# Autonomous robotic wheelchair

**Who and why**
- Our mobility service lends wheelchairs on large sites. An electric wheelchair that drives itself would return empty and survey routes.
- We build and repair our own field equipment. Volume: 1 a year.

**Use**
- 6 km/h on the level, 1.5 h per charge, no rider on autonomous runs.
- Payload 100 kg on the seat. Climb and hold a 1 in 12 ramp with it, without falling backwards.
- Staff can push it with the drives freed, and still park it on that ramp.
- Anyone beside it can stop it. Loss of power brakes it.
- Indoors and on pavements, through puddles, not in rain.

**Size and mass**
- Length up to 1,300 mm, height up to 1,450 mm, mass up to 50 kg.
- Passes an 800 mm clear doorway, whatever swings out.
- Turns within a 1.9 m circle.

**Loads**
- ISO 7176-8 for a 100 kg rider: 760 N down on an armrest, 1,000 N down on a footrest.
- A 50 N knock on any raised equipment.
- Soft contact with shins at 0.3 m/s.

**Sensing**
- See a kerb or step soon enough to stop from full speed, empty.
- Camera view from at least 1.0 m. Satellite antenna above all other equipment.

**Must carry our equipment**
- Laser scanner 60 x 60 x 87 mm, four M3 threads on a 40 mm square.
- Camcorder with 1/4-20 socket.
- Antenna 130 mm across, four M4 threads on a 54 mm square.
- Laptop 312 x 222 mm.
- Electronics in our 8 litre box, 285 x 322 x 101 mm.

**Maker**
- A small metal workshop that buys in printed and cast parts.
- No press tools or permanent moulds, and no furnace that takes a frame.

The designer's answer:

## What the ramp asks of each wheel

I allow 42 kg for the machine, so 142 kg loaded. On 1 in 12 the slope pulls 142 x 9.81 x 0.083 = 116 N and rolling at 2 % adds 28 N. On a wheel of 203 mm radius that is 144 x 0.203 / 2 = 14.6 N m each. Holding alone takes 11.7 N m. At 6 km/h the wheel turns at 78 rpm.

## Layout: where things can go

| Choice | Taken | Alternative | Why it loses |
|---|---|---|---|
| Steering | Two driven rear wheels, free casters | Steered front wheels | At 45 degrees of lock the bumper corner sweeps a radius of √(707² + 730²) = 1,016 mm, a 2.03 m circle |
| Reduction | Three spur stages, 17 to 55 teeth, 33.9 to 1 | Two stages, 10.5 to 1 | 14.6 / 10.5 / 0.08 N m/A = 17 A; the driver gives 10 A |
| Electronics box | On the seat | Under the seat | Even its short side is 285 mm; the tray between the lower rails is 173 mm deep |
| Scanner | On a front post, pitched forward | Level at bumper height | A level scan never sees a kerb that drops away |

The side frames stand 390 mm apart, joined by a crossed brace. A front subframe clamped to the leg rests carries bumper, scanner and camera. A mast on the left back tube carries the antenna.

## Hub drives inside the wheels

Each drive is a 120 W frameless motor, 68 mm ahead of the axle, geared to a hub on two 6202 bearings. The tyre's middle plane lies between those bearings.

- **Motor:** 0.08 N m/A at 7 A through 33.9 to 1 gives 19 N m, about 17 N m after losses, against 14.6. Peak is 25 N m.
- **Teeth:** module 1.25 and 11 mm face on the last gear. The brake's 34 N m is the most they see: 34,000 / 34.4 = 988 N at the teeth; 988 / (11 x 1.25 x 0.3) = 240 MPa in the pinion, which is induction hardened.
- **Axle:** with half the loaded weight on one wheel, 700 N x 51 mm = 36 N m, or 108 MPa on 15 mm of 42CrMo4.
- **Reaction:** an 8 mm pin, 50 mm from the axle, stands in the 12 mm axle plate. The brake's 34 N m puts 680 N on it.
- **Brake:** 1 N m, spring applied, on the motor shaft, so 34 N m at the wheel.

A hand lever frees each brake. Its switch opens the safety chain, so a freed chair can be pushed but not driven. For parking in that state, a toggle on each lower rail presses a bar 7 mm into the tyre. The tyre's own pressure keeps the toggle past dead centre.

## A welded frame that cannot be aged

6061 tube keeps the mass down, but its seams stay soft because no furnace takes the frame. I allow 110 MPa there. That sets the walls: 4 mm on the 22 mm upper rail, which carries the armrest, and 5 mm on the 25 mm seat rail, which takes the sling's pull.

The leg rests are steel. On the 30 x 10 mm foot arm, 1,000 N x 98.5 mm / 500 mm³ = 197 MPa. In the 19 x 3 mm leg tube, 130 N m of bending at the gusset's lower edge gives 247 MPa, and 54 N m of torsion brings it to 263 MPa. S355 allows 355.

Every box tube has a steel sleeve round each through screw, so tightening does not crush the walls.

## Seeing the kerb

At 30 degrees of pitch the scan leaves 740 mm above the floor and lands 740 / tan 30° = 1.28 m ahead of the scanner. Braking tips weight forward; I estimate that 28 % stays on the rear wheels, which at 0.6 friction gives 1.65 m/s². Stopping then takes 1.67² / 3.3 + 0.2 s x 1.67 = 1.18 m. The front casters run 0.27 m behind the scanner, so they have 1.55 m; the footplates, 0.06 m behind it, have 1.34 m. At 35 degrees the footplates would have only 1.1 m, and a high step would be seen too late. Curved slots allow 30 to 45 degrees, but at 45 the scan lands only 0.73 m ahead, so the steeper settings are for slower runs.

On wet ground, at 0.4 friction, stopping from 6 km/h could take 1.67² / 2.2 + 0.33 = 1.60 m. So the controller must hold 5 km/h unless staff confirm at the start of a run that the route is dry: 1.39² / 2.2 + 0.28 = 1.16 m.

## Pieces, materials and processes

One machine a year leaves processes that need little tooling.

| Pieces | Material | Process and what it asks |
|---|---|---|
| Frame rails, back tubes, guard loops | 6061-T6 | Bent or sawn; hole-saw notches at welded joints. A 50 mm bend stretches the outside of 22 mm tube by 11 / 50 = 22 %, a 24 mm bend that of the 12 mm guard loop by 6 / 24 = 25 %, and T6 breaks near 12 %. So the bends must be wider, or, if a trial bend holds, the tube bent as T4 and its strength worked out again |
| Caster sockets | 6061-T6 | Turned; bearing seats bored after welding |
| Leg rests, caster forks | S355 | Bent, laser-cut, welded |
| Gear cases | 6061-T6 | Milled; inside corners suit a 12 mm cutter |
| Gears, shafts, axles | 42CrMo4 | Turned; teeth hobbed and induction hardened |
| Rear wheels | A356 | Sand cast, fits and rim bed milled |
| Tray, cradle, battery strap | 5052-H32 | Laser-cut and bent |
| Caster hubs, anti-tip rollers | Acetal | Milled, turned |
| Pads, footplates, housings, mast clamps | PA12 | Nylon powder printing |
| Bumper, scanner pad | Foam | Routed from slab |

Motors, brakes, encoders, bearings, tyres, battery, contactor, converters and controls are bought.

## Leads and the stop circuit

A LiFePO4 pack of 25.6 V and 9.9 Ah lies in the tray. Its 24 cells, 26.5 mm across and nested in three rows, take 226 x 73 x 66 mm of the 250 x 85 x 72 mm case, and the protection board stands at one end. It weighs about 2.5 kg and needs a charger made for such cells. Both stop buttons, both release switches and the contactor coil form one chain. Brake coils and gate drivers are fed only from its end, so any break shuts the bridges and closes the brakes that no lever holds free.

Supply leads follow the left lower rail into the box. Drive leads hang in drip loops of 25 mm radius below the driver boxes, so water drips off before the grommets. The receiver's lead runs inside the upper mast.

## Building and servicing it

1. Weld and coat the frames, then bore the caster seats.
2. Join the frames by the brace; fit casters, leg rests, tray, parking locks, back tubes and armrests.
3. Build each drive on its back plate, with its wheel, and fit it by one M12 nut. Add driver box and anti-tip bar.
4. Fit mast, upholstery, electronics and subframe. Lay the leads and try the stop circuit with the wheels raised.

A drive comes off whole once its release lever and leads are off. Two threads in the back plate push the gear cover off. The seat cushion lifts off its tape to reach the sling screws.

## Check against the brief

The model that follows does not yet have the carrier, the opening subframe and the folding foot arms named below. They hold up its release for riders.

| Target | Verdict |
|---|---|
| 6 km/h | To be tested on the dry; level ground only, since rated torque ends near 60 rpm. Missed where it is wet, at 5 km/h: the scanner's slots must reach 25 degrees or less, which gives the footplates about 1.64 m against 1.60 m, or the buyer must agree to the lower speed, which is still to be asked |
| 1.5 h | To be tested; 6.7 Ah would give 161 Wh / 95 W = 1.7 h on paper, perhaps 1.4 to 1.5 h in use. So 1.5 h asks for 6.7 x 1.5 / 1.4 = 7.2 Ah, divided by 0.8 for ageing, or 9 Ah; the pack holds 9.9 Ah |
| 100 kg payload | Strength to be tested. Missed as a ready-to-ride seat: box, laptop and 12 V converter must come off first, and without the box it can only be pushed. The front subframe bars the feet as well, its lower rail 29 mm above the footplates. The three must move to a carrier behind the backrest, and the subframe must swing open, clear feet and shins when shut, and send its leads round the lap; length, mass, circle and balance on the ramp have to be worked out again |
| Climb 1 in 12 | Missed with a load on the seat, since it cannot be driven without the box; the torque would do, 17 against 14.6 N m |
| Hold 1 in 12 | Met, 34 against 11.7 N m |
| Push when freed | To be tested; the wheels still turn the gears and motors |
| Park when freed | To be tested; about 35 N m per lock estimated |
| No fall backwards | To be tested; rollers touch at 13 degrees |
| Stop from beside it | Met: a stop button stands on each armrest, and both are in the chain; one alone would be out of reach from the other side |
| Loss of power brakes it | Met; the brakes are spring applied |
| Puddles | To be tested; gear case 90 mm up, with lip seal, O-rings and gaskets |
| Length, height | Met: 1,158 of 1,300 mm at the steepest scanner pitch, 1,299 of 1,450 mm |
| Mass | Met as drawn: summed pieces come to between 43 and 44 kg, above the 42 I allowed but under 50 |
| 800 mm doorway | Met: 566 mm over the hub caps, 697 mm with both casters sideways |
| 1.9 m circle | Met: 1.70 m |
| Armrest 760 N | To be tested; about 100 MPa estimated in the upper rail against 110 |
| Footrest 1,000 N | To be tested; 263 against 355 MPa in the leg tube, printed tread and screwed latch untried |
| 50 N knock | Missed for the laptop, which needs a strap. The rest is to be tested; about 50 MPa in the sensor post, 115 MPa in the mast corner, printed mast clamps untried |
| Soft at shins | To be tested; 1.9 J over 20 mm is 95 N at the bumper. The shelf's steel front edge stands 14 mm ahead of the bumper with foam only on top, so the foam must wrap round that edge |
| Kerb in time | To be tested; at 30 degrees of pitch 1.34 m to the footplates against 1.18 m needed at 6 km/h, or 1.16 m at 5 km/h on wet ground |
| Camera, antenna | Met: lens at 1,084 mm or more over the whole tilt, against 1,000. Antenna only just: its top is the highest point, but its receiver beside it ends 17 mm lower, so reception is to be tested |
| Our equipment | Met for scanner, camcorder and antenna. The box only rests on the cushion and the laptop on the box, so whether they stay put on rough ground is to be tested. A 50 N knock exceeds the laptop's weight of 23 N and would slide it off, so both need straps, which the model lacks |

These trade-offs remain, but the hazards among them are not accepted:
- The scanner stands about 56 mm ahead of the bumper, so a flat wall meets the scanner first. So does a thigh or a small child's face, so a foam pad reaches 20 mm ahead of its cap, clear of the scan. How softly it meets them is to be tested, and the pad made deeper if need be, before release.
- Subframe and tray tie the side frames together, so the crossed brace cannot fold. The leg rests are fixed too. A rider standing on the footplates tips the chair forward, 981 N x 0.25 m = 245 N m against at most 412 N x 0.42 m = 173 N m, so the foot arms must fold up once the subframe is open, on hinges that carry 1,000 N.
- The mast's joints are bolted at one angle; their knobs adjust nothing.
- The camera pan has no stop, so its lead must be unplugged for more than half a turn.

design.py (build123d, millimetres) builds the pieces and their assembly, and ends with product, the parts list, where each made piece names the folder of its shop programs. Its other words: bodies: what moves as one, the first standing still; joins: how the copies of a body hold; joints: a tree, each at 0 in the pose drawn; stops: copies that meet at the end of a range; loops: pins that close a linkage; couples: gears, screws, belts and cables; rolls: how it runs on the floor; cables: drawn only; order: each copy with the way it comes from, and how far; show: about six seconds of the product at work; along: threaded on before the wire is fixed; bends: pressed aside as the other moves; carries: the load of its use; yearly: how many are made in a year; spec: the ratings, loads, sizes and flows of such a product; drives: what moves each axis; tools: tool points with their payload; tolerances: datums, sizes and fits that matter, by piece. Part 1 of 5:

FILE: design.py
"""Autonomous robotic wheelchair: a power chair with two geared hub drives, a sensor subframe and an antenna mast."""
from functools import cache
from math import acos, atan2, cos, degrees, dist, hypot, pi, radians, sin, tan

from build123d import *

# x points to the rider's left, y to the rear; the origin lies on the floor under the rear axle.


def sind(a): return sin(radians(a))
def cosd(a): return cos(radians(a))
def tand(a): return tan(radians(a))
def polar(r, a, centre=(0, 0)): return (centre[0] + r * cosd(a), centre[1] + r * sind(a))
def heading(a, b): return degrees(atan2(b[1] - a[1], b[0] - a[0]))
def ring_of(r, count, start=0, centre=(0, 0)): return [polar(r, start + 360 * k / count, centre) for k in range(count)]
def corners(x, y, centre=(0, 0)): return [(centre[0] + i * x, centre[1] + j * y) for i, j in ((1, 1), (-1, 1), (-1, -1), (1, -1))]


# ---- stock and standard sizes
TUBE, WALL = 22, 2
FLAT_TUBE, SQUARE_TUBE, ARM_TUBE, MAST_TUBE = (30, 15), (20, 20), (40, 15), (30, 30)
SHEET, THIN, PLATE, BEND_R, WASHER = 3, 2, 6, 3, 1
EDGE_BREAK, THIN_BREAK = 0.5, 0.3  # on cut edges that a hand meets: of plates and tubes, of thin sheet
CLEAR = {3: 3.4, 4: 4.5, 5: 5.5, 6: 6.6, 8: 9, 12: 12.5}
PITCH = {3: 0.5, 4: 0.7, 5: 0.8, 6: 1, 8: 1.25, 12: 1.75}
PILOT = {2.9: 2.3, 4.2: 3.3}
BEARINGS = {"608": (8, 22, 7, 12.5), "6001": (12, 28, 8, 17.1), "6202": (15, 35, 11, 21.4)}  # bore, outside, width, inner ring; all with two seals
SLEEVE, SLEEVE_PLAY = {5: (5.3, 8), 6: (6.4, 10)}, 0.2  # bore and outside of the sleeves that carry a screw's load through a box tube
SEAT_28, SEAT_35, ACETAL_SEAT = 27.985, 34.98, 21.92  # N7 in metal; plastics grip by more
SLIP_22, SLIP_28, END_PLAY = 22.01, 28.01, 0.2  # H7, for the outer rings of bearings that are pressed on their shafts

# ---- side frames, as (y, z)
FRAME_X, FRONT_Y, REAR_Y = 195, -440, -40
FRONT_FOOT, RAIL_Z, RAIL_BEND, SEAT_TILT = 240, 426, 50, 5
UPPER_WALL = 4
LOWER_Z, LOWER_RISE = 264, 10
LOWER_RUN = (REAR_Y - FRONT_Y) / cosd(LOWER_RISE)
LOWER_ENDS = (5, LOWER_RUN - 9)
UPPER_PATH = [(FRONT_Y, FRONT_FOOT), (FRONT_Y, RAIL_Z), polar(393, -SEAT_TILT, (FRONT_Y, RAIL_Z))]
UPRIGHT, UPRIGHT_WALL, UPRIGHT_Z = 26, 1.8, (315, 480)
BACK_BOLTS = (418, 436)
BACK_KNEE, BACK_LEAN, BACK_RUN, BACK_BEND, HANDLE_RUN, HANDLE_DROOP = (REAR_Y, 510), 18, 405, 55, 220, 12
BACK_TOP = polar(BACK_RUN, 90 - BACK_LEAN, BACK_KNEE)
BACK_PATH = [(REAR_Y, 335), BACK_KNEE, BACK_TOP, polar(HANDLE_RUN, -HANDLE_DROOP, BACK_TOP)]
TIP_START, TIP_FALL, TIP_LENGTH, TIP_SCREWS, TIP_ROLLER = (10, 168), 21, 265, (12, 58), 253  # the anti-tip rollers stand 52 clear and touch at 13 degrees
ROLLER_D, ROLLER_W, AXLE_PLATE = 50, 16, 12

# ---- parking locks, along and above the lower rails: a toggle of lever and link swings a shoe, whose bar dents the tyre by 7
LOCK_S, LEVER_AT, SHOE_AT, LOCK_BOLTS, LOCK_PLATE, SADDLE = 225, (-33, 0), (38, 0), (-16, 20), 8, 2.5
LOCK_GROOVE = 4  # the plate straddles the rail this deep, so that it cannot roll on it
LOCK_T, LOCK_EYE, LOCK_PIVOT, LOCK_CAP, LOCK_STOP, LOCK_BAR, LOCK_HANDLE = 5, 8, 8, 1.5, 15, (12, 58), 105
LOCK_CRANK, LOCK_LINK, SHOE_PIN, SHOE_BAR = 22, 28, 50, polar(39, 22)  # the shoe lies along the tread, so that the tyre's drag goes into its pivot
LOCK_OPEN, LOCK_THROW, LOCK_HANDLE_AT = 12, 65, 176  # degrees from the lower rail; the throw ends 8 past dead centre
LOCK_KNEE = polar(LOCK_CRANK, LOCK_OPEN, LEVER_AT)
KNEE_REACH = dist(LOCK_KNEE, SHOE_AT)
SHOE_TURN = heading(SHOE_AT, LOCK_KNEE) + degrees(acos((KNEE_REACH ** 2 + SHOE_PIN ** 2 - LOCK_LINK ** 2) / (2 * KNEE_REACH * SHOE_PIN)))
LINK_TURN = heading(LOCK_KNEE, polar(SHOE_PIN, SHOE_TURN, SHOE_AT))

# ---- seat, as (v, w): along and above the upper rails
SEAT_RAIL_X, SEAT_RAIL_W, SEAT_RAIL_V, HOOKS_V, SEAT_SCREWS = 170, 18.5, (-5, 378), (75, 330), (20, 130, 250, 355)
SEAT_TUBE, SEAT_WALL, SEAT_PILOT = 25, 5, 3.6  # the seat rails take the pull of the sling; DIN 7975 pilot for ST4.2 in this wall
BRACE_V, BRACE_FOOT = 225, (162, -107)
BRACE_RUN = hypot(SEAT_RAIL_X + BRACE_FOOT[0], SEAT_RAIL_W - BRACE_FOOT[1])
BRACE_ANGLE = degrees(atan2(SEAT_RAIL_W - BRACE_FOOT[1], SEAT_RAIL_X + BRACE_FOOT[0]))
BRACE_CROSS, BRACE_ENDS = BRACE_FOOT[0] / cosd(BRACE_ANGLE), (-12, BRACE_RUN - 6)
CLOTH, COVER, STRIP_W, HEM = 1.5, 1, 10, 32
HEM_T = 2 * CLOTH + SHEET
SLING_W, SLING_HOLES, FOAM_HOLE = SEAT_RAIL_W + SEAT_TUBE / 2, [(side * SEAT_RAIL_X, v) for side in (1, -1) for v in SEAT_SCREWS], 18
SEAT_HALF, SEAT_V, SEAT_THICK, SEAT_CORNER, SEAT_EDGE = 195, (-28, 378), 46, 35, 26
SEAT_TOP = SLING_W + CLOTH + SEAT_THICK
BACK_HALF, BACK_SPAN, BACK_THICK, BACK_CORNERS, BACK_EDGE, BACK_SCREWS = 180, (15, 403), 42, (30, 65), 20, (45, 135, 245, 330)
SEAT_BEVEL, BACK_BEVEL = 24, 18  # the foam is bevelled, and its cover rounds it
ARM_X = FRAME_X + TUBE / 2 + 1.5 * ARM_TUBE[1]
ARM_V, ARM_FOOT, ARM_TOP, ARM_BOLTS, ARM_BAR = 230, -52, 208, (-40, 40), (30, 30)
ARM_BAR_V, PAD_SCREWS, PAD_V, PAD_WIDE, PAD_THICK, PAD_SINK = (55, 345), (85, 315), (32, 390), 56, 32, 15
PAD_ASIDE = 8.5  # the front screw stands beside the guard loop, on the outer side of either arm
PAD_HOLES = [(PAD_SCREWS[0], PAD_ASIDE), (PAD_SCREWS[0], -PAD_ASIDE), (PAD_SCREWS[1], 0)]
PAD_W = ARM_TOP + ARM_BAR[1] - PAD_SINK
GUARD_TUBE, GUARD_WALL, GUARD_BEND, GUARD_REAR = 12, 1.5, 24, ARM_V - ARM_TUBE[0] / 2
GUARD_PATH = [(GUARD_REAR, 52), (12, 52), (32, 168), (GUARD_REAR, 168)]
GUARD_SCREWS, GUARD_PAD = [(v, w) for v in (80, 185) for w in (52, 168)], 10
JOY_W, JOY_ANGLE, JOY_ARM_V, JOY_V, JOY_SCREWS = 166, 30, (-85, 250), -40, (-30, 30)
JOY_BOLTS = [(ARM_V - 10, 148), (ARM_V + 10, 148)]
ADAPTER_V, ADAPTER_SCREWS = 85, (-26, 26)
STOP_V, STOP_SIZE, STOP_WALL, STOP_BUTTONS, STOP_SCREWS = 120, (44, 74, 38), 3, (15, -15), (30, 16)

# ---- casters and leg rests
SOCKET_D, SOCKET_BORE, SOCKET_Z, SOCKET_SEAT, STEM_BEARING_Z = 36, 26, (210, 352), 48, 214
CLIP_GROOVE, STEM_COLLAR, STEM_FLATS = (29.4, 1.3), (26, 12), 22  # DIN 472 groove for 28; flats for a 22 spanner
STEM_X, STEM_Y = polar((SOCKET_D + TUBE) / 2, -60, (FRAME_X, FRONT_Y))
CASTER_R, CASTER_W, CASTER_RIM, TRAIL, CASTER_TURN = 89, 32, 64, 50, 205
FORK_T, FORK_GAP, FORK_R, FORK_HALF, FORK_SEAM, CROWN_Z = 4, 46, 5, 21, -18, 192
HUB_W, HUB_RIM, HUB_WEB = 34, 26, 10
LEG, LEG_WALL, LEG_BEND, LEG_LEAN, LEG_KNEE, FOOT_Z = 19, 3, 42, 30, (-499, 376), 122
LEG_X = STEM_X + SOCKET_D / 2 - LEG / 2
def leg_y(z): return LEG_KNEE[0] - (LEG_KNEE[1] - z) * tand(LEG_LEAN)
LEG_PATH = [(-450, LEG_KNEE[1]), LEG_KNEE, (leg_y(FOOT_Z), FOOT_Z), (-704, FOOT_Z)]
GUSSET_T, LATCH_Z, LATCH_SCREWS, REFLECTOR_AT = 4, 272, [(-502, 249), (-484, 246)], (-488, 268)
FOOT_Y, FOOT_ARM, TREAD_X, TREAD_Y, TREAD_Z, TREAD_SEAT = -687, (30, 10), (-200, -16), (-31, 69), (-3, 11), 8
TREAD_MID = sum(TREAD_Y) / 2
TREAD_SCREWS = [(x, TREAD_MID) for x in (-70, -150)]

# ---- front subframe
NOSE_Y, NOSE_FOOT, POST_TOP, UPRIGHT_TOP = -692, 148, 1014, 480
CLIP_T = 0.8
SIDE_X = LEG_X - LEG / 2 - CLIP_T - SHEET
NOSE_X, CROSS_HALF = SIDE_X - FLAT_TUBE[0] / 2, SIDE_X - 0.5
CROSS_Z, SIDE_BOLTS, PAIR, SIDE_TOP = (172, 433), (157, 187, 335), (-8, 8), 350
CLAMP_W, CLAMP_BOLTS, CLAMP_GAP, CLAMP_WRAP = 22, (24, 44), 0.3, 150
LEG_CLAMPS = [(leg_y(z), z) for z in (305, 215)]
BUMPER_THICK, BUMPER_EDGE, BUMPER_Z, BUMPER_BAR = 38, 8, 303, 60
SHELF_Z, SHELF_HALF, SHELF_DEEP, SHELF_BOLTS, EDGING = 528, 47, 78, (458, 482), (15, 12)
SCAN_Z, SCAN_BOLTS, SCAN_PIVOT, SCAN_PITCH, SCAN_RANGE, SCAN_ARM = 653, (595,), (-759, 667), 30, (30, 45), 44
CRADLE_HALF, CRADLE_RISE, SCAN_HOLES = 38, 16, corners(20, 20)
PLATFORM_HALF, PLATFORM_FRONT, PLATFORM_BOLTS = 55, -752, (955, 995)
PAN_Y, PAN_D, TILT_RISE, TILT_EAR, TILT_SWING, CAMERA_TILT, CAMERA_RISE, CAMERA_SCREW = -702, 26, 31, 11, 30, 15, 30, -23
LENS_AT = (0, 35)

# ---- mast, along and behind the back tubes
MAST_X, MAST_Y, MAST_SPAN, MAST_Z = 230, 115, (-92, 350), (712, 1235)
MAST_CLAMP_S, MAST_FOOT_S, LINK_S, LINK_Z = 205, -72, (300, 335), (790, 826)
MAST_SADDLE_X, MAST_OUT_X, FOOT_KNOB_S, FOOT_KNOB_BOSS = 203.5, 252, -52, 25
MAST_LEAD, MAST_WAY = 4, (8, 8)  # the receiver's lead runs up a corner of the upper mast, past the sleeves
BOOM_Z, BOOM_END, BOOM_BOLTS, CORNER_Z = 1218, -45, (172, 200), (1218, 1160, 1187)
BOOM_Y = MAST_Y - (MAST_TUBE[1] - SQUARE_TUBE[1]) / 2
ANTENNA_BOLTS, ANTENNA_HOLES, ANTENNA_LIFT, RECEIVER_X, RECEIVER_SCREWS = (-15, 15), corners(27, 27), 12, 135, (-45, 15)

# ---- tray and electronics box
TRAY_Z, TRAY_Y, TRAY_HALF, TRAY_WALL, TRAY_LIP = 186, (-308, -135), FRAME_X - TUBE / 2, 232, 24
TRAY_CLAMPS = [polar(s, LOWER_RISE, (FRONT_Y, LOWER_Z)) for s in (157, 283)]
BATTERY, BATTERY_Y, STRAP_BOLT = (250, 85, 72), -188, 144
TERMINAL_AT, TERMINAL_HOLES, CONTACTOR_AT, CONTACTOR_HOLES = (-55, -278), (-58, 58), (85, -272), (-30, 30)
PANEL_Y, PANEL_Z, PANEL_HOLE = (-285, -250), 211, 16.3  # main switch and charging socket in the right wall
BOX_AT, BOX_SIZE, BOX_FLOOR, LID_TOP = (47, 196), (285, 322, 96), 6, 101
CHASSIS, CHASSIS_SCREWS = (240, 276, 4), corners(105, 123)
INTERFACE_AT, INTERFACE, INTERFACE_HOLES, BOARD_T, BOARD_LIFT = (-45, -55), (100, 80), corners(45, 35), 1.6, 7
GROUND_PIN = (33, 30)  # of the interface board's inlet
HUB_AT, SUPPLY_AT, UNIT_HOLES = (70, -85), (10, 70), (-42, 42)
LAPTOP_AT, LAPTOP, LAPTOP_TURN, LAPTOP_OPEN = (42, 160), (312, 222, 22), 6, 118

# ---- hub drive: z runs outward from the axle plate, x forward
WHEEL_R, TYRE_W, TYRE_Z, DRIVE_X, WHEEL_TURN = 203, 45, 51, 199, 50
MODULE, PINION, GEAR, BACKLASH = 1.25, 17, 55, 0.08
CENTRES = MODULE * (PINION + GEAR) / 2
SECOND_AT = polar(CENTRES, 75)
FIRST_AT = polar(CENTRES, 0, SECOND_AT)
MOTOR_AT = polar(CENTRES, -75, FIRST_AT)
PINION_R, GEAR_R = MODULE * (PINION + 2) / 2, MODULE * (GEAR + 2) / 2
GEAR_W, FIRST_Z, SECOND_Z, LAST_Z = 9, 11, 21.5, (32, 43)
CASE_R, CASE_WALL, CASE_FLOOR, CASE_SPLIT, CASE_BOSS, CASE_ROOF, CASE_TOP = 113, 3.5, 5, 10, 44, 51, 53.5
CASE_SCREWS, CASE_DOWELS, CASE_JACKS = ring_of(106, 6, 21), ring_of(106, 2, 111), ring_of(106, 2, 126)
SEAT_Z = CASE_SPLIT - BEARINGS["608"][2]
CASE_HEADS, CASE_THREAD, CASE_DOWEL, RELIEF, SEAL = 4.5, 9, 8, 16, 62
DOWEL_SLIP, DOWEL_POSITION = 4.04, 0.03  # the cover slips over both dowels
TORQUE_PIN, AXLE_PIN, PIN_DEEP, AXLE_COLLAR = (-50, 0), (-12, 0), 7, (16, 18)
CAN_R, CAN_PILOT, CAN_END, CAN_FLOOR, STATOR_R, STACK_Z = 42, 1.5, -42, -33, 35, (-27, -9)
CAN_SCREWS, BRAKE_SCREWS, HOOD_SCREWS = ring_of(38.5, 3, 20), ring_of(24, 3, 90), ring_of(36, 3)
LEAD_NOTCH, LEAD_BUSH, LEAD_Z, PHASE_LEAD, SUPPLY_LEAD, SENSOR_LEAD = 10, 6, -4, 6, 7, 4
MOTOR_SEAT, PINION_WAY = 8.5, 25
BRAKE_H, ENCODER_H, ENCODER_SCREWS, SWITCH_AT = 22, 9, ring_of(14, 2), 60
HOOD_H, HOOD_NECK, HOOD_SKIRT, HOOD_SEAT, HOOD_RING, SPINDLE_RING = 41, 47, 7, 5.5, (84, 1.5, 4), (13, 2, -43)  # O-rings: bore, cord, z
RING_LEAD, RING_LEAD_ANGLE, RING_LEAD_ROUND = 2, 20, (0.3, 2)  # ISO 3601-2 lead-in for an O-ring: length, angle, and the radii at its mouth and its throat
RING_FLARE = RING_LEAD * tand(RING_LEAD_ANGLE)
SHELL, GROMMET, GROMMET_PITCH, HOOD_WAY = 2.5, 20, 9, polar(25, SWITCH_AT)  # a plug passes the hole before the split grommet goes in
RELEASE_PIN, RELEASE_ROD, RELEASE_THROW, CRANK_Z, SPINDLE, SPINDLE_SQUARE = (-33, 0), 6, 35, (-38.3, -33.3), 16, 9  # the brake's hand release
RELEASE_HANDLE, RELEASE_RISE, RELEASE_STOP, RELEASE_PEG, RELEASE_Z = 190, 25, 28, 10, -HOOD_NECK - END_PLAY
HUB_R, HUB_END, HUB_BEARINGS, HUB_BEARING_W = 26, 71, (33.5, 60), BEARINGS["6202"][2]
WHEEL_SCREWS, WHEEL_THREAD, WHEEL_PIN, WHEEL_EYE, WHEEL_FACE = ring_of(21.75, 6), 12, polar(21.75, 30), 20.5, 77
WHEEL_RELIEF = (31, 1)  # the wheel bears on the outer ring of the 6202 alone, and clears its seal and standing inner ring
CAP_D, CAP_T, CAP_SCREWS, HUB_COVER = 34, 1.5, ring_of(13.5, 3, 90), (76, 4)
RIM_R, BEAD_R, WELL_R, RIM_IN, RIM_HALF, RIM_FLANGE, WELL_HALF = 159, 304.7 / 2, 145.5, 141.5, 15, 2.5, (6.5, 7.5)  # ETRTO rim 305 x 25, with a drop centre
OPENING_R, OPENING, WHEEL_PILOT, VALVE = 119, (44, 118), 2 * HUB_R + 0.04, 8

# ---- driver boxes, upright on the inner faces of the axle plates; x runs down
DRIVER, DRIVER_HOLES, DRIVER_LIFT = (124, 60), corners(57, 25), 8
DRIVER_BOX_AT, DRIVER_ROOM, DRIVER_FLOOR, DRIVER_HIGH, GASKET = (20, 317), (-64, 78, -32, 32), 3, 38, 1
DRIVER_MOUNTS, DRIVER_WAYS = [(27, 0), (67, 0)], [(-15, 21), (15, 21)]
DRIP_R, SIGNAL_CORE, POWER_CORE = 25, 1.3, 2.2  # every lead bends on three diameters or more
SIGNAL_PLUG, POWER_PLUG = 9.5, 16.5  # mated heights, JST XH and VH
CHAIN_PLUG_AT = (47, -25)  # the safety chain's plug on the driver board
LID_SCREWS = [(x, y) for x in (DRIVER_ROOM[0] - 1.5, DRIVER_ROOM[1] + 1.5) for y in (DRIVER_ROOM[2] - 1.5, DRIVER_ROOM[3] + 1.5)]

# Turned outlines, as (radius, z, chamfer).
SOCKET_HIGH, SOCKET_LIP = SOCKET_Z[1] - SOCKET_Z[0], STEM_BEARING_Z - SOCKET_Z[0]
SOCKET_PROFILE = [(SEAT_28 / 2, 0, 0.5), (SOCKET_D / 2, 0, 0.5), (SOCKET_D / 2, SOCKET_HIGH, 0.5), (SOCKET_BORE / 2, SOCKET_HIGH, 0.5), (SOCKET_BORE / 2, SOCKET_LIP + SOCKET_SEAT), (SEAT_28 / 2, SOCKET_LIP + SOCKET_SEAT)]
PLUG_TOP, PLUG_R = LEG_KNEE[1] - LEG / 2 - SOCKET_Z[1], SOCKET_BORE / 2 - 0.1
PLUG_PROFILE = [(9, -30), (PLUG_R, -30, 1), (PLUG_R, 0), (SOCKET_D / 2, 0, 0.5), (SOCKET_D / 2, PLUG_TOP, 1), (0, PLUG_TOP), (0, PLUG_TOP - 5), (9, PLUG_TOP - 5)]
STEM_SEAT = STEM_BEARING_Z - CROWN_Z - FORK_T
STEM_TOP, STEM_FOOT = STEM_SEAT + SOCKET_SEAT + 17, -20
STEM_PROFILE = [(0, STEM_FOOT), (6, STEM_FOOT, 1.2), (6, 0), (STEM_COLLAR[0] / 2, 0, 0.5), (STEM_COLLAR[0] / 2, STEM_COLLAR[1], 1.5), (8, STEM_COLLAR[1]), (8, STEM_SEAT, 0.3), (6, STEM_SEAT), (6, STEM_TOP, 1.2), (0, STEM_TOP)]
AXLE_FOOT, AXLE_END, AXLE_THREAD = -AXLE_PLATE - 20, HUB_END - 0.5, 16
AXLE_PROFILE = [(0, AXLE_FOOT), (6, AXLE_FOOT, 1.2), (6, 1 - AXLE_PLATE), (7.48, 1 - AXLE_PLATE, 0.5), (7.48, CASE_SPLIT), (AXLE_COLLAR[0], CASE_SPLIT, 0.5), (*AXLE_COLLAR, 1), (9, AXLE_COLLAR[1]),
                (9, HUB_BEARINGS[0], 0.3), (7.5, HUB_BEARINGS[0]), (7.5, AXLE_END, 0.5), (0, AXLE_END)]
HUB_PROFILE = [(15.3, LAST_Z[0], 0.3), (GEAR_R, LAST_Z[0]), (GEAR_R, LAST_Z[1]), (HUB_R, LAST_Z[1], 0.8), (HUB_R, HUB_END, 0.8), (SEAT_35 / 2, HUB_END, 0.4), (SEAT_35 / 2, HUB_BEARINGS[0]), (15.3, HUB_BEARINGS[0])]
GEAR_PROFILE = [(6, 0, 0.4), (GEAR_R, 0), (GEAR_R, GEAR_W), (6, GEAR_W, 0.4)]
GEAR_HOLES, KEY, KEYSEAT, KEYWAY = ring_of(20, 6, 30), (4, 4, 8), 3.5, 7.8
JOURNAL_R, ROTOR_SEAT_R, NECK_R, GEAR_SEAT_R = 4.003, 5.003, 6.003, 6.01  # 8 k5, 10 k5, 12 k5 and 12 p6
def key_middle(teeth): return teeth[0] - GEAR_W / 2 - 0.3
FIRST_TEETH, SECOND_TEETH, MOTOR_TEETH = (FIRST_Z + GEAR_W, 31.5), (SECOND_Z + GEAR_W, 43.5), (10.5, 20.5)
def shaft_profile(teeth):
    seat = teeth[0] - GEAR_W
    return [(0, SEAT_Z + 0.5), (JOURNAL_R, SEAT_Z + 0.5, 0.4), (JOURNAL_R, CASE_SPLIT), (5.75, CASE_SPLIT), (5.75, seat), (GEAR_SEAT_R, seat), (GEAR_SEAT_R, teeth[0]), (PINION_R, teeth[0]), (PINION_R, teeth[1]),
            (5.75, teeth[1]), (5.75, CASE_BOSS - END_PLAY), (JOURNAL_R, CASE_BOSS - END_PLAY), (JOURNAL_R, CASE_ROOF - 0.5, 0.4), (0, CASE_ROOF - 0.5)]


MOTOR_TAIL = CAN_END - BRAKE_H - ENCODER_H + 2
MOTOR_PROFILE = [(0, MOTOR_TAIL), (2.97, MOTOR_TAIL, 0.4), (2.97, CAN_END - BRAKE_H + 2), (JOURNAL_R, CAN_END - BRAKE_H + 2, 0.4), (JOURNAL_R, CAN_FLOOR), (ROTOR_SEAT_R, CAN_FLOOR, 0.4), (ROTOR_SEAT_R, STACK_Z[1]),
                 (NECK_R, STACK_Z[1], 0.4), (NECK_R, MOTOR_SEAT), (7.5, MOTOR_SEAT), (7.5, MOTOR_TEETH[0]), (PINION_R, MOTOR_TEETH[0]), (PINION_R, MOTOR_TEETH[1]), (0, MOTOR_TEETH[1])]
BRAKE_FLAT = (3.5, CAN_END - BRAKE_H + 2, CAN_END - 1)
TAIL_Z = CAN_FLOOR - BEARINGS["608"][2]
CAN_PROFILE = [(9, CAN_END, 0.3), (CAN_R - 0.02 - RING_FLARE, CAN_END, 0.2), (CAN_R - 0.02, CAN_END + RING_LEAD), (CAN_R - 0.02, CAN_PILOT, 0.4), (STATOR_R + 0.02, CAN_PILOT, 0.5),
               (STATOR_R + 0.02, STACK_Z[0]), (33.5, STACK_Z[0]), (33.5, CAN_FLOOR), (SLIP_22 / 2, CAN_FLOOR, 0.4), (SLIP_22 / 2, TAIL_Z - END_PLAY), (9, TAIL_Z - END_PLAY)]
PAN_PROFILE = [(0, 0), (PAN_D / 2, 0, 0.5), (PAN_D / 2, TILT_RISE + TILT_EAR + 1), (0, TILT_RISE + TILT_EAR + 1)]
PAN_PEAK, PAN_STEP, PAN_THREAD = TILT_RISE + TILT_EAR / cosd(TILT_SWING - 1), TILT_RISE - TILT_EAR - 2, 10
PAN_ROOF = [polar(20, 179 + TILT_SWING, (0, PAN_PEAK)), (0, PAN_PEAK, TILT_EAR), polar(20, 1 - TILT_SWING, (0, PAN_PEAK))]
ROLLER_PROFILE = [(5.1, 0, 0.5), (ROLLER_D / 2, 0, 3), (ROLLER_D / 2, ROLLER_W, 3), (5.1, ROLLER_W, 0.5)]
LOCK_NECK = LOCK_T + 0.8  # room for a lever and its wave washer, DIN 137 A, 0.5 thick
LOCK_BUSH_PROFILE = [(2.6, 0, 0.2), (LOCK_PIVOT / 2, 0, 0.2), (LOCK_PIVOT / 2, LOCK_NECK), (LOCK_EYE, LOCK_NECK, 0.2), (LOCK_EYE, LOCK_NECK + LOCK_CAP, 0.3), (2.6, LOCK_NECK + LOCK_CAP, 0.2)]
# Spacers: bore, outside, length.
SPACERS = {"brace": (6.5, 16, PLATE), "roller": (6.5, 10, ROLLER_W + 0.5), "stem": (24, 27.9, SOCKET_SEAT - 16), "stem sleeve": (12.2, 16, SOCKET_SEAT - 16), "caster": (8.2, 12, HUB_W - 14),
           "fork": (8.2, 12, (FORK_GAP - HUB_W) / 2), "hub": (31, 34.9, HUB_BEARINGS[1] - HUB_BEARINGS[0] - HUB_BEARING_W), "axle": (15.2, 19, HUB_BEARINGS[1] - HUB_BEARINGS[0] - HUB_BEARING_W), "axle end": (8.5, 19, 3)}
def spacer_profile(kind):
    bore, outside, length = SPACERS[kind]
    return [(bore / 2, 0, 0.3), (outside / 2, 0, 0.3), (outside / 2, length, 0.3), (bore / 2, length, 0.3)]
# The wheel's disc, from the centre outward, as (radius, z, corner radius).
DISC_OUTSIDE = [(0, WHEEL_FACE), (40.5, WHEEL_FACE, 6), (45, 79.5, 4), (68, 76, 80), (88, 68.5, 8), (97, 60.5, 7), (141.5, 60.5, 4), (147.5, TYRE_Z + RIM_HALF, 3), (RIM_R, TYRE_Z + RIM_HALF)]
DISC_INSIDE = [(0, HUB_END - 3), (34, HUB_END - 3, 2), (47, 74, 8), (67, 71.5, 50), (85, 64.5, 8), (94, 56, 4), (RIM_IN, 56, 2), (RIM_IN + 0.5, 43, 4), (148, TYRE_Z - RIM_HALF), (RIM_R, TYRE_Z - RIM_HALF)]
# Half the rim's bed, from its flange over the bead seat into the well, as (radius, z from the middle, corner radius).
RIM_BED = [(RIM_R, RIM_HALF - RIM_FLANGE, 1.5), (BEAD_R, RIM_HALF - RIM_FLANGE, 0), (BEAD_R, WELL_HALF[1], 1.5), (WELL_R, WELL_HALF[0], 0)]


# ======================================================================== sketches and features
def path_of(points, closed=True, chamfer=False):
    """A wire through (x, y) or (x, y, r) corners, rounded or chamfered by r."""
    edges, ends = [], []
    for k, p in enumerate(points):
        here, r = Vector(*p[:2]), p[2] if len(p) > 2 else 0
        if not r or (not closed and k in (0, len(points) - 1)):
            ends.append((here, here))
            continue
        back, on = ((Vector(*points[i % len(points)][:2]) - here).normalized() for i in (k - 1, k + 1))
        half = acos(back.dot(on)) / 2
        setback = r if chamfer else r / tan(half)
        a, b = here + back * setback, here + on * setback
        edges.append(Edge.make_line(a, b) if chamfer else Edge.make_three_point_arc(a, here + (back + on).normalized() * (r / sin(half) - r), b))
        ends.append((a, b))
    runs = zip(ends, ends[1:] + ends[:1] if closed else ends[1:])
    return Wire(edges + [Edge.make_line(a[1], b[0]) for a, b in runs if (a[1] - b[0]).length > 1e-6])


def outline(points, chamfer=False):
    face = Face(path_of(points, chamfer=chamfer))
    return face if face.normal_at().Z > 0 else -face


def oblong(x0, x1, y0, y1, r=0):
    return outline([(x0, y0, r), (x1, y0, r), (x1, y1, r), (x0, y1, r)])


def mirrored(half):
    """The corners of a symmetric outline from those of its +x half."""
    return half + [(-p[0], *p[1:]) for p in half[::-1] if p[0]]


def slab(face, start, end, plane=Plane.XY, mode=Mode.ADD):
    extrude(plane.offset(start) * face, end - start, dir=plane.z_dir, mode=mode)


def turned(profile, chamfer=True, mode=Mode.ADD):
    revolve(Plane.XZ * outline(profile, chamfer), Axis.Z, mode=mode)


def rounds(spots, d, start, end, plane=Plane.XY, mode=Mode.ADD):
    with Locations(*[plane.location * Pos(x, y, (start + end) / 2) for x, y in spots]):
        Cylinder(d / 2, abs(end - start), mode=mode)


def holes(spots, d, start=-1500, end=1500, plane=Plane.XY):
    rounds(spots, d, start, end, plane, Mode.SUBTRACT)


def tapped(spots, m, mouth, floor, plane=Plane.XY):
    """Blind threads from mouth to floor, drilled three pitches deeper."""
    holes(spots, m, mouth, floor, plane)
    holes(spots, m - PITCH[m], mouth, floor + 3 * PITCH[m] * (1 if floor > mouth else -1), plane)


def box_tube(size, start, end, plane=Plane.XY):
    flat_bar(size, start, end, plane)
    slab(oblong(WALL - size[0] / 2, size[0] / 2 - WALL, WALL - size[1] / 2, size[1] / 2 - WALL), start, end, plane, Mode.SUBTRACT)


def sleeved(spots, m, plane=Plane.XY, side=-1):
    """Screw holes through a box tube; the wall on one side is opened for a sleeve, which stands on the other wall."""
    holes(spots, CLEAR[m], plane=plane)
    holes(spots, SLEEVE[m][1] + SLEEVE_PLAY, 0, side * 100, plane)


def flat_bar(size, start, end, plane=Plane.XY):
    slab(oblong(-size[0] / 2, size[0] / 2, -size[1] / 2, size[1] / 2), start, end, plane)


def round_tube(d, wall, start, end, plane=Plane.XY):
    rounds([(0, 0)], d, start, end, plane)
    holes([(0, 0)], d - 2 * wall, start, end, plane)


def bent_tube(points, d, wall, r):
    path = path_of([(*p, r) for p in points], closed=False)
    end = Plane(Vector(*points[0]), z_dir=Vector(*points[1]) - Vector(*points[0]))
    sweep(Face(Wire.make_circle(d / 2, end), [Wire.make_circle(d / 2 - wall, end)]), path)


def elbow(centre, a, b, length, r, t, angle=90):
    """The bend of a sheet about centre, from direction a toward b, half of length to either side along a x b."""
    plane = Plane(centre, x_dir=a, z_dir=Vector(a).cross(Vector(b)))
    arcs = [Edge.make_three_point_arc(*(polar(k, turn) for turn in (0, angle / 2, angle))) for k in (r, r + t)]
    sides = [Edge.make_line(polar(r, turn), polar(r + t, turn)) for turn in (0, angle)]
    slab(Face(Wire(arcs + sides)), -length / 2, length / 2, plane)


def pads(*chains):
    """Bosses and the webs between them, blended: (radius, point, point, ...) each."""
    with BuildSketch() as sketch:
        for r, *spots in chains:
            with Locations(*spots):
                Circle(r)
            for a, b in zip(spots, spots[1:]):
                SlotCenterPoint(((a[0] + b[0]) / 2, (a[1] + b[1]) / 2), b, 2 * r)
        offset(amount=6.5)
        offset(amount=-6.5)
    return sketch.sketch


def arc_slot(r, start, end, wide):
    with BuildSketch() as slot:
        SlotArc(Edge.make_three_point_arc(*(polar(r, a) for a in (start, (start + end) / 2, end))), wide)
    return slot.sketch


def teeth(count):
    """A spur gear's outline, 20 degree involutes, with a tooth on +x."""
    pitch = MODULE * count / 2
    base, tip, root = pitch * cosd(20), pitch + MODULE, pitch - 1.25 * MODULE
    involute = lambda r: tan(acos(base / r)) - acos(base / r)
    half = lambda r: degrees((pi * MODULE / 2 - BACKLASH) / (2 * pitch) + involute(pitch) - involute(max(r, base)))
    low, edges = max(base, root), []
    for k in range(count):
        at = lambda r, side, n=0: polar(r, 360 * (k + n) / count + side * half(r))
        for side in (-1, 1):
            edges.append(Edge.make_three_point_arc(at(low, side), at((low + tip) / 2, side), at(tip, side)))
            if root < low:
                edges.append(Edge.make_line(at(root, side), at(low, side)))
        edges += [Edge.make_line(at(tip, -1), at(tip, 1)), Edge.make_line(at(root, 1), at(root, -1, 1))]
    return Face(Wire(edges))


def cut_teeth(count, start, end):
    blank = Face(Wire.make_circle(MODULE * (count + 4) / 2), [teeth(count).outer_wire()])
    slab(blank, start, end, mode=Mode.SUBTRACT)


def top_edges(part, axis=Axis.Z):
    return part.faces().sort_by(axis)[-1].edges()


ACROSS = Plane.YZ  # sketches in (y, z), depth along x
FACING = Plane.XZ  # sketches in (x, z), depth along -y


# ======================================================================== side frames, drawn as (y, z) on XY
def rail_under(y):
    return LOWER_Z + (y - FRONT_Y) * tand(LOWER_RISE) - TUBE / 2 / cosd(LOWER_RISE)


def make_upper_rail():
    with BuildPart() as rail:
        bent_tube(UPPER_PATH, TUBE, UPPER_WALL, RAIL_BEND)
        holes([(REAR_Y, 0)], UPRIGHT, plane=FACING)
    return rail.part


def make_lower_rail():
    with BuildPart() as rail:
        round_tube(TUBE, WALL, *LOWER_ENDS, ACROSS)
        for x, d in ((0, TUBE), (LOWER_RUN, UPRIGHT)):
            holes([(0, 0)], d, -40, 40, Plane((x, 0, 0), z_dir=(sind(LOWER_RISE), cosd(LOWER_RISE), 0)))
        holes([(LOCK_S + s, 0) for s in LOCK_BOLTS], CLEAR[5])
    return rail.part


def make_rear_upright():
    with BuildPart() as tube:
        round_tube(UPRIGHT, UPRIGHT_WALL, 0, UPRIGHT_Z[1] - UPRIGHT_Z[0])
        holes([(0, z - UPRIGHT_Z[0]) for z in BACK_BOLTS], CLEAR[6], plane=ACROSS)
    return tube.part


def make_caster_socket():
    with BuildPart() as socket:
        turned(SOCKET_PROFILE)
        holes([(0, 0)], CLIP_GROOVE[0], SOCKET_LIP - CLIP_GROOVE[1], SOCKET_LIP)
        holes([(0, LATCH_Z - SOCKET_Z[0])], 6, 0, SOCKET_D, ACROSS)
    return socket.part


def make_axle_plate():
    front, rear = REAR_Y - UPRIGHT / 2, REAR_Y + UPRIGHT / 2
    with BuildPart() as plate:
        slab(outline([(-130, rail_under(-130)), (front, rail_under(front)), (front, UPRIGHT_Z[0]), (rear, UPRIGHT_Z[0]), (rear, 372), (-14, 372, 5), (66, 225, 20), (78, 126, 14), (-20, 160, 20),
                      (-22, 252, 38), (-122, 252, 12)]), 0, AXLE_PLATE)
        holes([(0, WHEEL_R)], 15.1)
        holes([(-TORQUE_PIN[0], WHEEL_R)], 8.4)
        holes([polar(s, -TIP_FALL, TIP_START) for s in TIP_SCREWS], 5)
        holes([(DRIVER_BOX_AT[0], DRIVER_BOX_AT[1] - x) for x, _ in DRIVER_MOUNTS], 4)
    return plate.part


def make_brace_lug():
    """Drawn as (x, w) about the brace's foot; its notch takes the rising lower rail."""
    reach, slope = FRAME_X - BRACE_FOOT[0], LOWER_RISE + SEAT_TILT
    rise = (LOWER_Z - RAIL_Z) * cosd(SEAT_TILT) + (BRACE_V + (LOWER_Z - RAIL_Z) * sind(SEAT_TILT)) * tand(slope) - BRACE_FOOT[1]
    with BuildPart() as lug:
        slab(outline([(-12, -11, 9), (reach - 4, rise - 17, 2), (reach - 4, rise + 17, 2), (-12, 11, 9)]), -PLATE / 2, PLATE / 2)
        with BuildSketch(Plane.XY.offset(-PLATE)):
            with Locations((reach, rise)):
                SlotCenterToCenter(PLATE * tand(slope) + TUBE / cosd(slope) - TUBE, TUBE, rotation=90)
        extrude(amount=2 * PLATE, mode=Mode.SUBTRACT)
        holes([(0, 0)], CLEAR[6])
    return lug.part


def make_seat_hook():
    """Drawn as (x, w) about the upper rail."""
    x = SEAT_RAIL_X - FRAME_X
    with BuildPart() as hook:
        slab(outline([(-3, -15, 1), (-3, SEAT_RAIL_W - 2, 1), (x - 18, SEAT_RAIL_W - 2, 1), (x - 18, 0, 12)]), -PLATE / 2, PLATE / 2)
        holes([(0, 0)], TUBE)
        holes([(x, SEAT_RAIL_W)], SEAT_TUBE)
    return hook.part


def make_arm_block():
    with BuildPart() as block:
        box_tube(ARM_TUBE, ARM_FOOT, -ARM_FOOT)
        sleeved([(0, w) for w in ARM_BOLTS], 6, FACING)
    return block.part


def make_brace_arm():
    with BuildPart() as arm:
        box_tube(SQUARE_TUBE, *BRACE_ENDS, ACROSS)
        holes([(BRACE_RUN, 0)], SEAT_TUBE)
        sleeved([(0, 0), (BRACE_CROSS, 0)], 6)
    return arm.part


def make_seat_rail():
    with BuildPart() as rail:
        round_tube(SEAT_TUBE, SEAT_WALL, *SEAT_RAIL_V, ACROSS)
        holes([(v, 0) for v in SEAT_SCREWS], SEAT_PILOT, 0, SEAT_TUBE)
    return rail.part


def make_back_tube():
    with BuildPart() as tube:
        bent_tube(BACK_PATH, TUBE, WALL, BACK_BEND)
        holes([(REAR_Y, z) for z in BACK_BOLTS] + [polar(MAST_CLAMP_S, 90 - BACK_LEAN, BACK_KNEE)], CLEAR[6])
        rear = Plane((*BACK_KNEE, 0), x_dir=(sind(BACK_LEAN), cosd(BACK_LEAN), 0), z_dir=(cosd(BACK_LEAN), -sind(BACK_LEAN), 0))
        holes([(s, 0) for s in BACK_SCREWS], PILOT[4.2], 0, TUBE, rear)
    return tube.part


def make_anti_tip_bar():
    with BuildPart() as bar:
        box_tube(FLAT_TUBE, 0, TIP_LENGTH, ACROSS)
        sleeved([(s, 0) for s in TIP_SCREWS], 5)
        sleeved([(TIP_ROLLER, 0)], 6)
    return bar.part


def make_anti_tip_roller():
    with BuildPart() as roller:
        turned(ROLLER_PROFILE)
    return roller.part


def make_lock_plate():
    stop = polar(LOCK_STOP, 180, LEVER_AT)
    with BuildPart() as plate:
        slab(oblong(stop[0] - 7, SHOE_AT[0] + 7, -11, 11, 6), -LOCK_GROOVE, LOCK_PLATE)
        holes([(0, -TUBE / 2)], TUBE, plane=ACROSS)
        holes([stop, LEVER_AT, SHOE_AT, *[(s, 0) for s in LOCK_BOLTS]], 5)
    return plate.part


def make_lock_lever():
    """About its pivot, released; the ends of the curved slot are its stops."""
    knee, fan = polar(LOCK_CRANK, LOCK_OPEN), [polar(LOCK_STOP, 180 + a) for a in (0, LOCK_THROW / 2, LOCK_THROW)]
    with BuildPart() as lever:
        slab(pads((LOCK_EYE, knee, (0, 0), polar(LOCK_HANDLE - LOCK_EYE, LOCK_HANDLE_AT)), (10.5, (0, 0), *fan, (0, 0))), 0, LOCK_T)
        holes([(0, 0)], LOCK_PIVOT + 0.2)
        holes([knee], 5)
        slab(arc_slot(LOCK_STOP, 180.9, 179.1 + LOCK_THROW, 9), 0, LOCK_T, mode=Mode.SUBTRACT)
    return lever.part


def make_lock_link():
    with BuildPart() as link:
        slab(oblong(-LOCK_EYE, LOCK_LINK + LOCK_EYE, -LOCK_EYE, LOCK_EYE, LOCK_EYE), 0, LOCK_T)
        holes([(0, 0), (LOCK_LINK, 0)], LOCK_PIVOT + 0.2)
    return link.part


def make_lock_shoe():
    """About its pivot; the link's pin lies on x."""
    with BuildPart() as shoe:
        slab(pads((LOCK_EYE + 1.5, (0, 0), (SHOE_PIN, 0), SHOE_BAR, (0, 0))), 0, LOCK_T)
        holes([(0, 0)], LOCK_PIVOT + 0.2)
        holes([(SHOE_PIN, 0)], 5)
        holes([SHOE_BAR], LOCK_BAR[0] + 0.2)
    return shoe.part


def make_lock_bar():
    with BuildPart() as bar:
        rounds([(0, 0)], LOCK_BAR[0], 0, LOCK_BAR[1])
    return bar.part


def make_lock_bush():
    with BuildPart() as bush:
        turned(LOCK_BUSH_PROFILE)
    return bush.part


def spacer(kind):
    with BuildPart() as tube:
        turned(spacer_profile(kind))
    return tube.part


def make_brace_spacer(): return spacer("brace")
def make_roller_bush(): return spacer("roller")
def make_socket_spacer(): return spacer("stem")
def make_stem_sleeve(): return spacer("stem sleeve")
def make_caster_sleeve(): return spacer("caster")
def make_fork_spacer(): return spacer("fork")
def make_hub_spacer(): return spacer("hub")
def make_axle_sleeve(): return spacer("axle")
def make_axle_washer(): return spacer("axle end")


# ======================================================================== upholstery and armrests
def seat_outline(inset=0):
    return oblong(inset - SEAT_HALF, SEAT_HALF - inset, SEAT_V[0] + inset, SEAT_V[1] - inset, SEAT_CORNER - inset)


def back_outline(inset=0):
    return outline(mirrored([(BACK_HALF - inset, BACK_SPAN[0] + inset, BACK_CORNERS[0] - inset), (BACK_HALF - inset, BACK_SPAN[1] - inset, BACK_CORNERS[1] - inset)]))


def cushion(face, thick, edge, ease=fillet):
    with BuildPart() as pad:
        slab(face, 0, thick)
        ease(top_edges(pad), edge)
    return pad.part


def seat_pad(): return cushion(seat_outline(COVER), SEAT_THICK - COVER, SEAT_EDGE - COVER)
def back_pad(): return cushion(back_outline(COVER), BACK_THICK - COVER, BACK_EDGE - COVER)
def make_back_foam(): return cushion(back_outline(COVER), BACK_THICK - COVER, BACK_BEVEL, chamfer)


def make_seat_foam():
    with BuildPart() as foam:
        add(cushion(seat_outline(COVER), SEAT_THICK - COVER, SEAT_BEVEL, chamfer))
        holes(SLING_HOLES, FOAM_HOLE)  # for the screws' heads
    return foam.part


def make_seat_cover():
    with BuildPart() as cover:
        add(cushion(seat_outline(), SEAT_THICK, SEAT_EDGE))
        add(seat_pad(), mode=Mode.SUBTRACT)
    return cover.part


def make_back_cover():
    with BuildPart() as cover:
        add(cushion(back_outline(), BACK_THICK, BACK_EDGE))
        add(back_pad(), mode=Mode.SUBTRACT)
    return cover.part


def make_seat_sling():
    with BuildPart() as sling:
        slab(seat_outline(), 0, CLOTH)
        holes(SLING_HOLES, CLEAR[4])
    return sling.part


def hem(x, screws):
    """Cloth on z = 0 turns up round a strip at x and runs back over it; its legs are stitched together, and the pull bears on the strip's edge."""
    side, low, high = (1 if x >= 0 else -1), screws[0] - 12, screws[-1] + 12
    edge = x + side * STRIP_W / 2
    elbow((edge, (low + high) / 2, HEM_T / 2), (0, 0, -1), (side, 0, 0), high - low, SHEET / 2, CLOTH, 180)
    for z in (0, CLOTH + SHEET):
        slab(oblong(edge - side * HEM, edge, low, high), z, z + CLOTH)
    holes([(x, s) for s in screws], CLEAR[4])


def make_seat_hem():
    with BuildPart() as pocket:
        hem(0, SEAT_SCREWS)
    return pocket.part


def make_back_sling():
    with BuildPart() as sling:
        slab(back_outline(), 0, CLOTH)
        slab(oblong(-BACK_HALF, BACK_HALF, BACK_SCREWS[0] - 12, BACK_SCREWS[-1] + 12), 0, CLOTH)
        for side in (1, -1):
            hem(side * FRAME_X, BACK_SCREWS)
    return sling.part


def sling_strip(screws):
    with BuildPart() as strip:
        slab(oblong(-STRIP_W / 2, STRIP_W / 2, screws[0] - 9, screws[-1] + 9, 3), 0, SHEET)
        holes([(0, s) for s in screws], CLEAR[4])
    return strip.part


def make_seat_strip(): return sling_strip(SEAT_SCREWS)
def make_back_strip(): return sling_strip(BACK_SCREWS)


def make_arm_post():
    with BuildPart() as post:
        box_tube(ARM_TUBE, ARM_FOOT, ARM_TOP)
        sleeved([(0, w) for w in ARM_BOLTS], 6, FACING, side=1)
        sleeved([(v - ARM_V, w) for v, w in JOY_BOLTS], 5, FACING)
    return post.part


def make_arm_bar():
    with BuildPart() as bar:
        box_tube(ARM_BAR, *ARM_BAR_V, ACROSS)
        holes(PAD_HOLES, CLEAR[4])
        holes(PAD_HOLES, 8.5, -ARM_BAR[1], 0)  # the heads pass the lower wall
    return bar.part


def make_arm_pad():
    half = PAD_WIDE / 2
    with BuildPart() as pad:
        slab(oblong(*PAD_V, -half, half, 22), 0, PAD_THICK)
        fillet(top_edges(pad), 10)
        fillet(pad.faces().sort_by(Axis.Z)[0].edges(), 4)
        stations = [PAD_V[0] + 4, PAD_SCREWS[0], 160, 240, PAD_SCREWS[1], PAD_V[1] - 4]
        for a, b in zip(stations, stations[1:]):
            slab(oblong(a + 7, b - 7, 7 - half, half - 7, 12), 0, PAD_THICK - 5, mode=Mode.SUBTRACT)
        slab(oblong(ARM_BAR_V[0] - 4, ARM_BAR_V[1] + 4, -ARM_BAR[0] / 2 - 0.3, ARM_BAR[0] / 2 + 0.3), 0, PAD_SINK, mode=Mode.SUBTRACT)  # the ribs straddle the bar
        holes(PAD_HOLES, PILOT[4.2], 0, PAD_SINK + 13)
    return pad.part


def make_guard_loop():
    with BuildPart() as loop:
        bent_tube(GUARD_PATH, GUARD_TUBE, GUARD_WALL, GUARD_BEND)
        holes(GUARD_SCREWS, PILOT[2.9])
    return loop.part


def guard_outline(beyond):
    (rear, low), (toe, _), (nose, high) = GUARD_PATH[:3]
    return outline([(rear - 1, low - beyond, 4), (toe - beyond - 1, low - beyond, GUARD_BEND + beyond), (nose - beyond + 1, high + beyond, GUARD_BEND + beyond), (rear - 1, high + beyond, 4)])


def make_guard_panel():
    with BuildPart() as panel:
        slab(guard_outline(7), 0, THIN)
        holes(GUARD_SCREWS, CLEAR[3])
    return panel.part


def make_guard_pad():
    with BuildPart() as pad:
        slab(guard_outline(12), 0, GUARD_PAD)
        holes(GUARD_SCREWS, 8)
    return pad.part


def make_joystick_arm():
    with BuildPart() as arm:
        slab(outline([(0, 0), (JOY_ANGLE, 0), (JOY_ANGLE, SHEET), (SHEET, SHEET), (SHEET, JOY_ANGLE), (0, JOY_ANGLE)]), *JOY_ARM_V)
        holes([(JOY_W - w, v) for v, w in JOY_BOLTS], CLEAR[5], plane=FACING)
        holes([(JOY_ANGLE / 2, JOY_V + v) for v in JOY_SCREWS], CLEAR[4], plane=ACROSS)
        holes([(JOY_ANGLE / 2, ADAPTER_V + v) for v in ADAPTER_SCREWS], 3, plane=ACROSS)
    return arm.part


def stop_box(buttons):
    x, y, high = STOP_SIZE[0] / 2, STOP_SIZE[1] / 2, STOP_SIZE[2]
    with BuildPart() as box:
        slab(oblong(-x, x, -y, y, 3), 0, high)
        fillet(top_edges(box), 1.5)
        slab(oblong(STOP_WALL - x, x - STOP_WALL, STOP_WALL - y, y - STOP_WALL, 1), 0, high - STOP_WALL, mode=Mode.SUBTRACT)
        holes([(0, at) for at in buttons], PANEL_HOLE)  # 16 mm panel buttons
        holes([(side * STOP_SCREWS[0], STOP_SCREWS[1]) for side in (1, -1)], CLEAR[3], plane=ACROSS)
        holes([(0, 27)], 6, 0, y + 1, FACING)
    return box.part

def make_stop_box(): return stop_box(STOP_BUTTONS)
def make_left_stop_box(): return stop_box(STOP_BUTTONS[:1])  # it has no start button


def make_stop_base():
    x, y = STOP_SIZE[0] / 2 - STOP_WALL - 0.2, STOP_SIZE[1] / 2 - STOP_WALL - 0.2
    with BuildPart() as base:
        slab(oblong(-x, x, -y, y, 1.5), 0, 2.5)
        for low, high in ((-y, 7 - y), (y - 7, y)):
            slab(oblong(-x, x, low, high, 1.5), 0, STOP_SCREWS[1] + 5)
        holes([(side * STOP_SCREWS[0], STOP_SCREWS[1]) for side in (1, -1)], PILOT[2.9], plane=ACROSS)
    return base.part


# ======================================================================== leg rests and casters
def make_leg_tube():
    with BuildPart() as tube:
        bent_tube(LEG_PATH, LEG, LEG_WALL, LEG_BEND)
    return tube.part


def make_leg_plug():
    with BuildPart() as plug:
        turned(PLUG_PROFILE)
    return plug.part


def make_leg_gusset():
    with BuildPart() as gusset:
        slab(outline([(STEM_Y + 10, 234, 4), (STEM_Y + 10, 283, 4), (-505, 290, 120), (leg_y(282) - 2, 282, 2), (leg_y(240) - 2, 240, 2), (-520, 246, 150)]), 0, GUSSET_T)
        holes([(STEM_Y, LATCH_Z)], CLEAR[6])
        holes(LATCH_SCREWS, 4)
    return gusset.part


def make_latch_plate():
    with BuildPart() as plate:
        slab(outline([(-513, 238, 4), (-452, 232, 4), (-452, 245, 4), (-490, 255, 30), (-513, 256, 6)]), 0, THIN)
        holes(LATCH_SCREWS, CLEAR[4])
    return plate.part


def foot_arm_outline(play=0):
    """From the leg tube's stub, to which it is welded, it sweeps back under the middle of the footplate."""
    half, knee, end = FOOT_ARM[0] / 2 + play, TREAD_SCREWS[0][0], TREAD_SCREWS[1][0] - 20 - play
    return outline([(-LEG / 2, -half), (-LEG / 2, half), (knee, TREAD_MID + half, 40), (end, TREAD_MID + half - 4, 8), (end, TREAD_MID - half + 4, 8), (knee, TREAD_MID - half, 40)])


def make_foot_arm():
    with BuildPart() as arm:
        slab(foot_arm_outline(), -FOOT_ARM[1] / 2, FOOT_ARM[1] / 2)
        holes(TREAD_SCREWS, 5)
    return arm.part


def make_left_footplate():
    """About the leg tube's stub; it lies over the foot arm."""
    low, top = TREAD_Z
    with BuildPart() as plate:
        slab(outline([(TREAD_X[1], TREAD_Y[0], 30), (TREAD_X[1], TREAD_Y[1], 25), (TREAD_X[0], TREAD_Y[1], 30), (TREAD_X[0], TREAD_Y[0], 42)]), low, top)
        fillet(top_edges(plate), 3)
        slab(foot_arm_outline(0.4), low, FOOT_ARM[1] / 2, mode=Mode.SUBTRACT)
        for y in (-34, -20, 20, 34):
            slab(oblong(-165, -45, TREAD_MID + y - 4, TREAD_MID + y + 4, 4), top - 1.5, top, mode=Mode.SUBTRACT)
        holes(TREAD_SCREWS, CLEAR[5])
        holes(TREAD_SCREWS, 10.5, TREAD_SEAT, top)
    return plate.part


def make_right_footplate():
    with BuildPart() as plate:
        add(make_left_footplate().mirror(Plane.YZ))
    return plate.part


def make_caster_stem():
    with BuildPart() as stem:
        turned(STEM_PROFILE)
        slab(oblong(-STEM_COLLAR[0], STEM_COLLAR[0], -STEM_FLATS / 2, STEM_FLATS / 2), STEM_FOOT, STEM_TOP, mode=Mode.INTERSECT)
    return stem.part


def make_fork_crown():
    """Its underside is z = 0."""
    flat = FORK_GAP / 2 - FORK_R
    with BuildPart() as crown:
        slab(oblong(-flat, flat, -FORK_HALF, FORK_HALF), 0, FORK_T)
        for side in (1, -1):
            elbow((side * flat, 0, -FORK_R), (side, 0, 0), (0, 0, 1), 2 * FORK_HALF, FORK_R, FORK_T)
            slab(oblong(-FORK_HALF, FORK_HALF, FORK_SEAM, -FORK_R), side * FORK_GAP / 2, side * (FORK_GAP / 2 + FORK_T), ACROSS)
        holes([(0, 0)], CLEAR[12])
    return crown.part
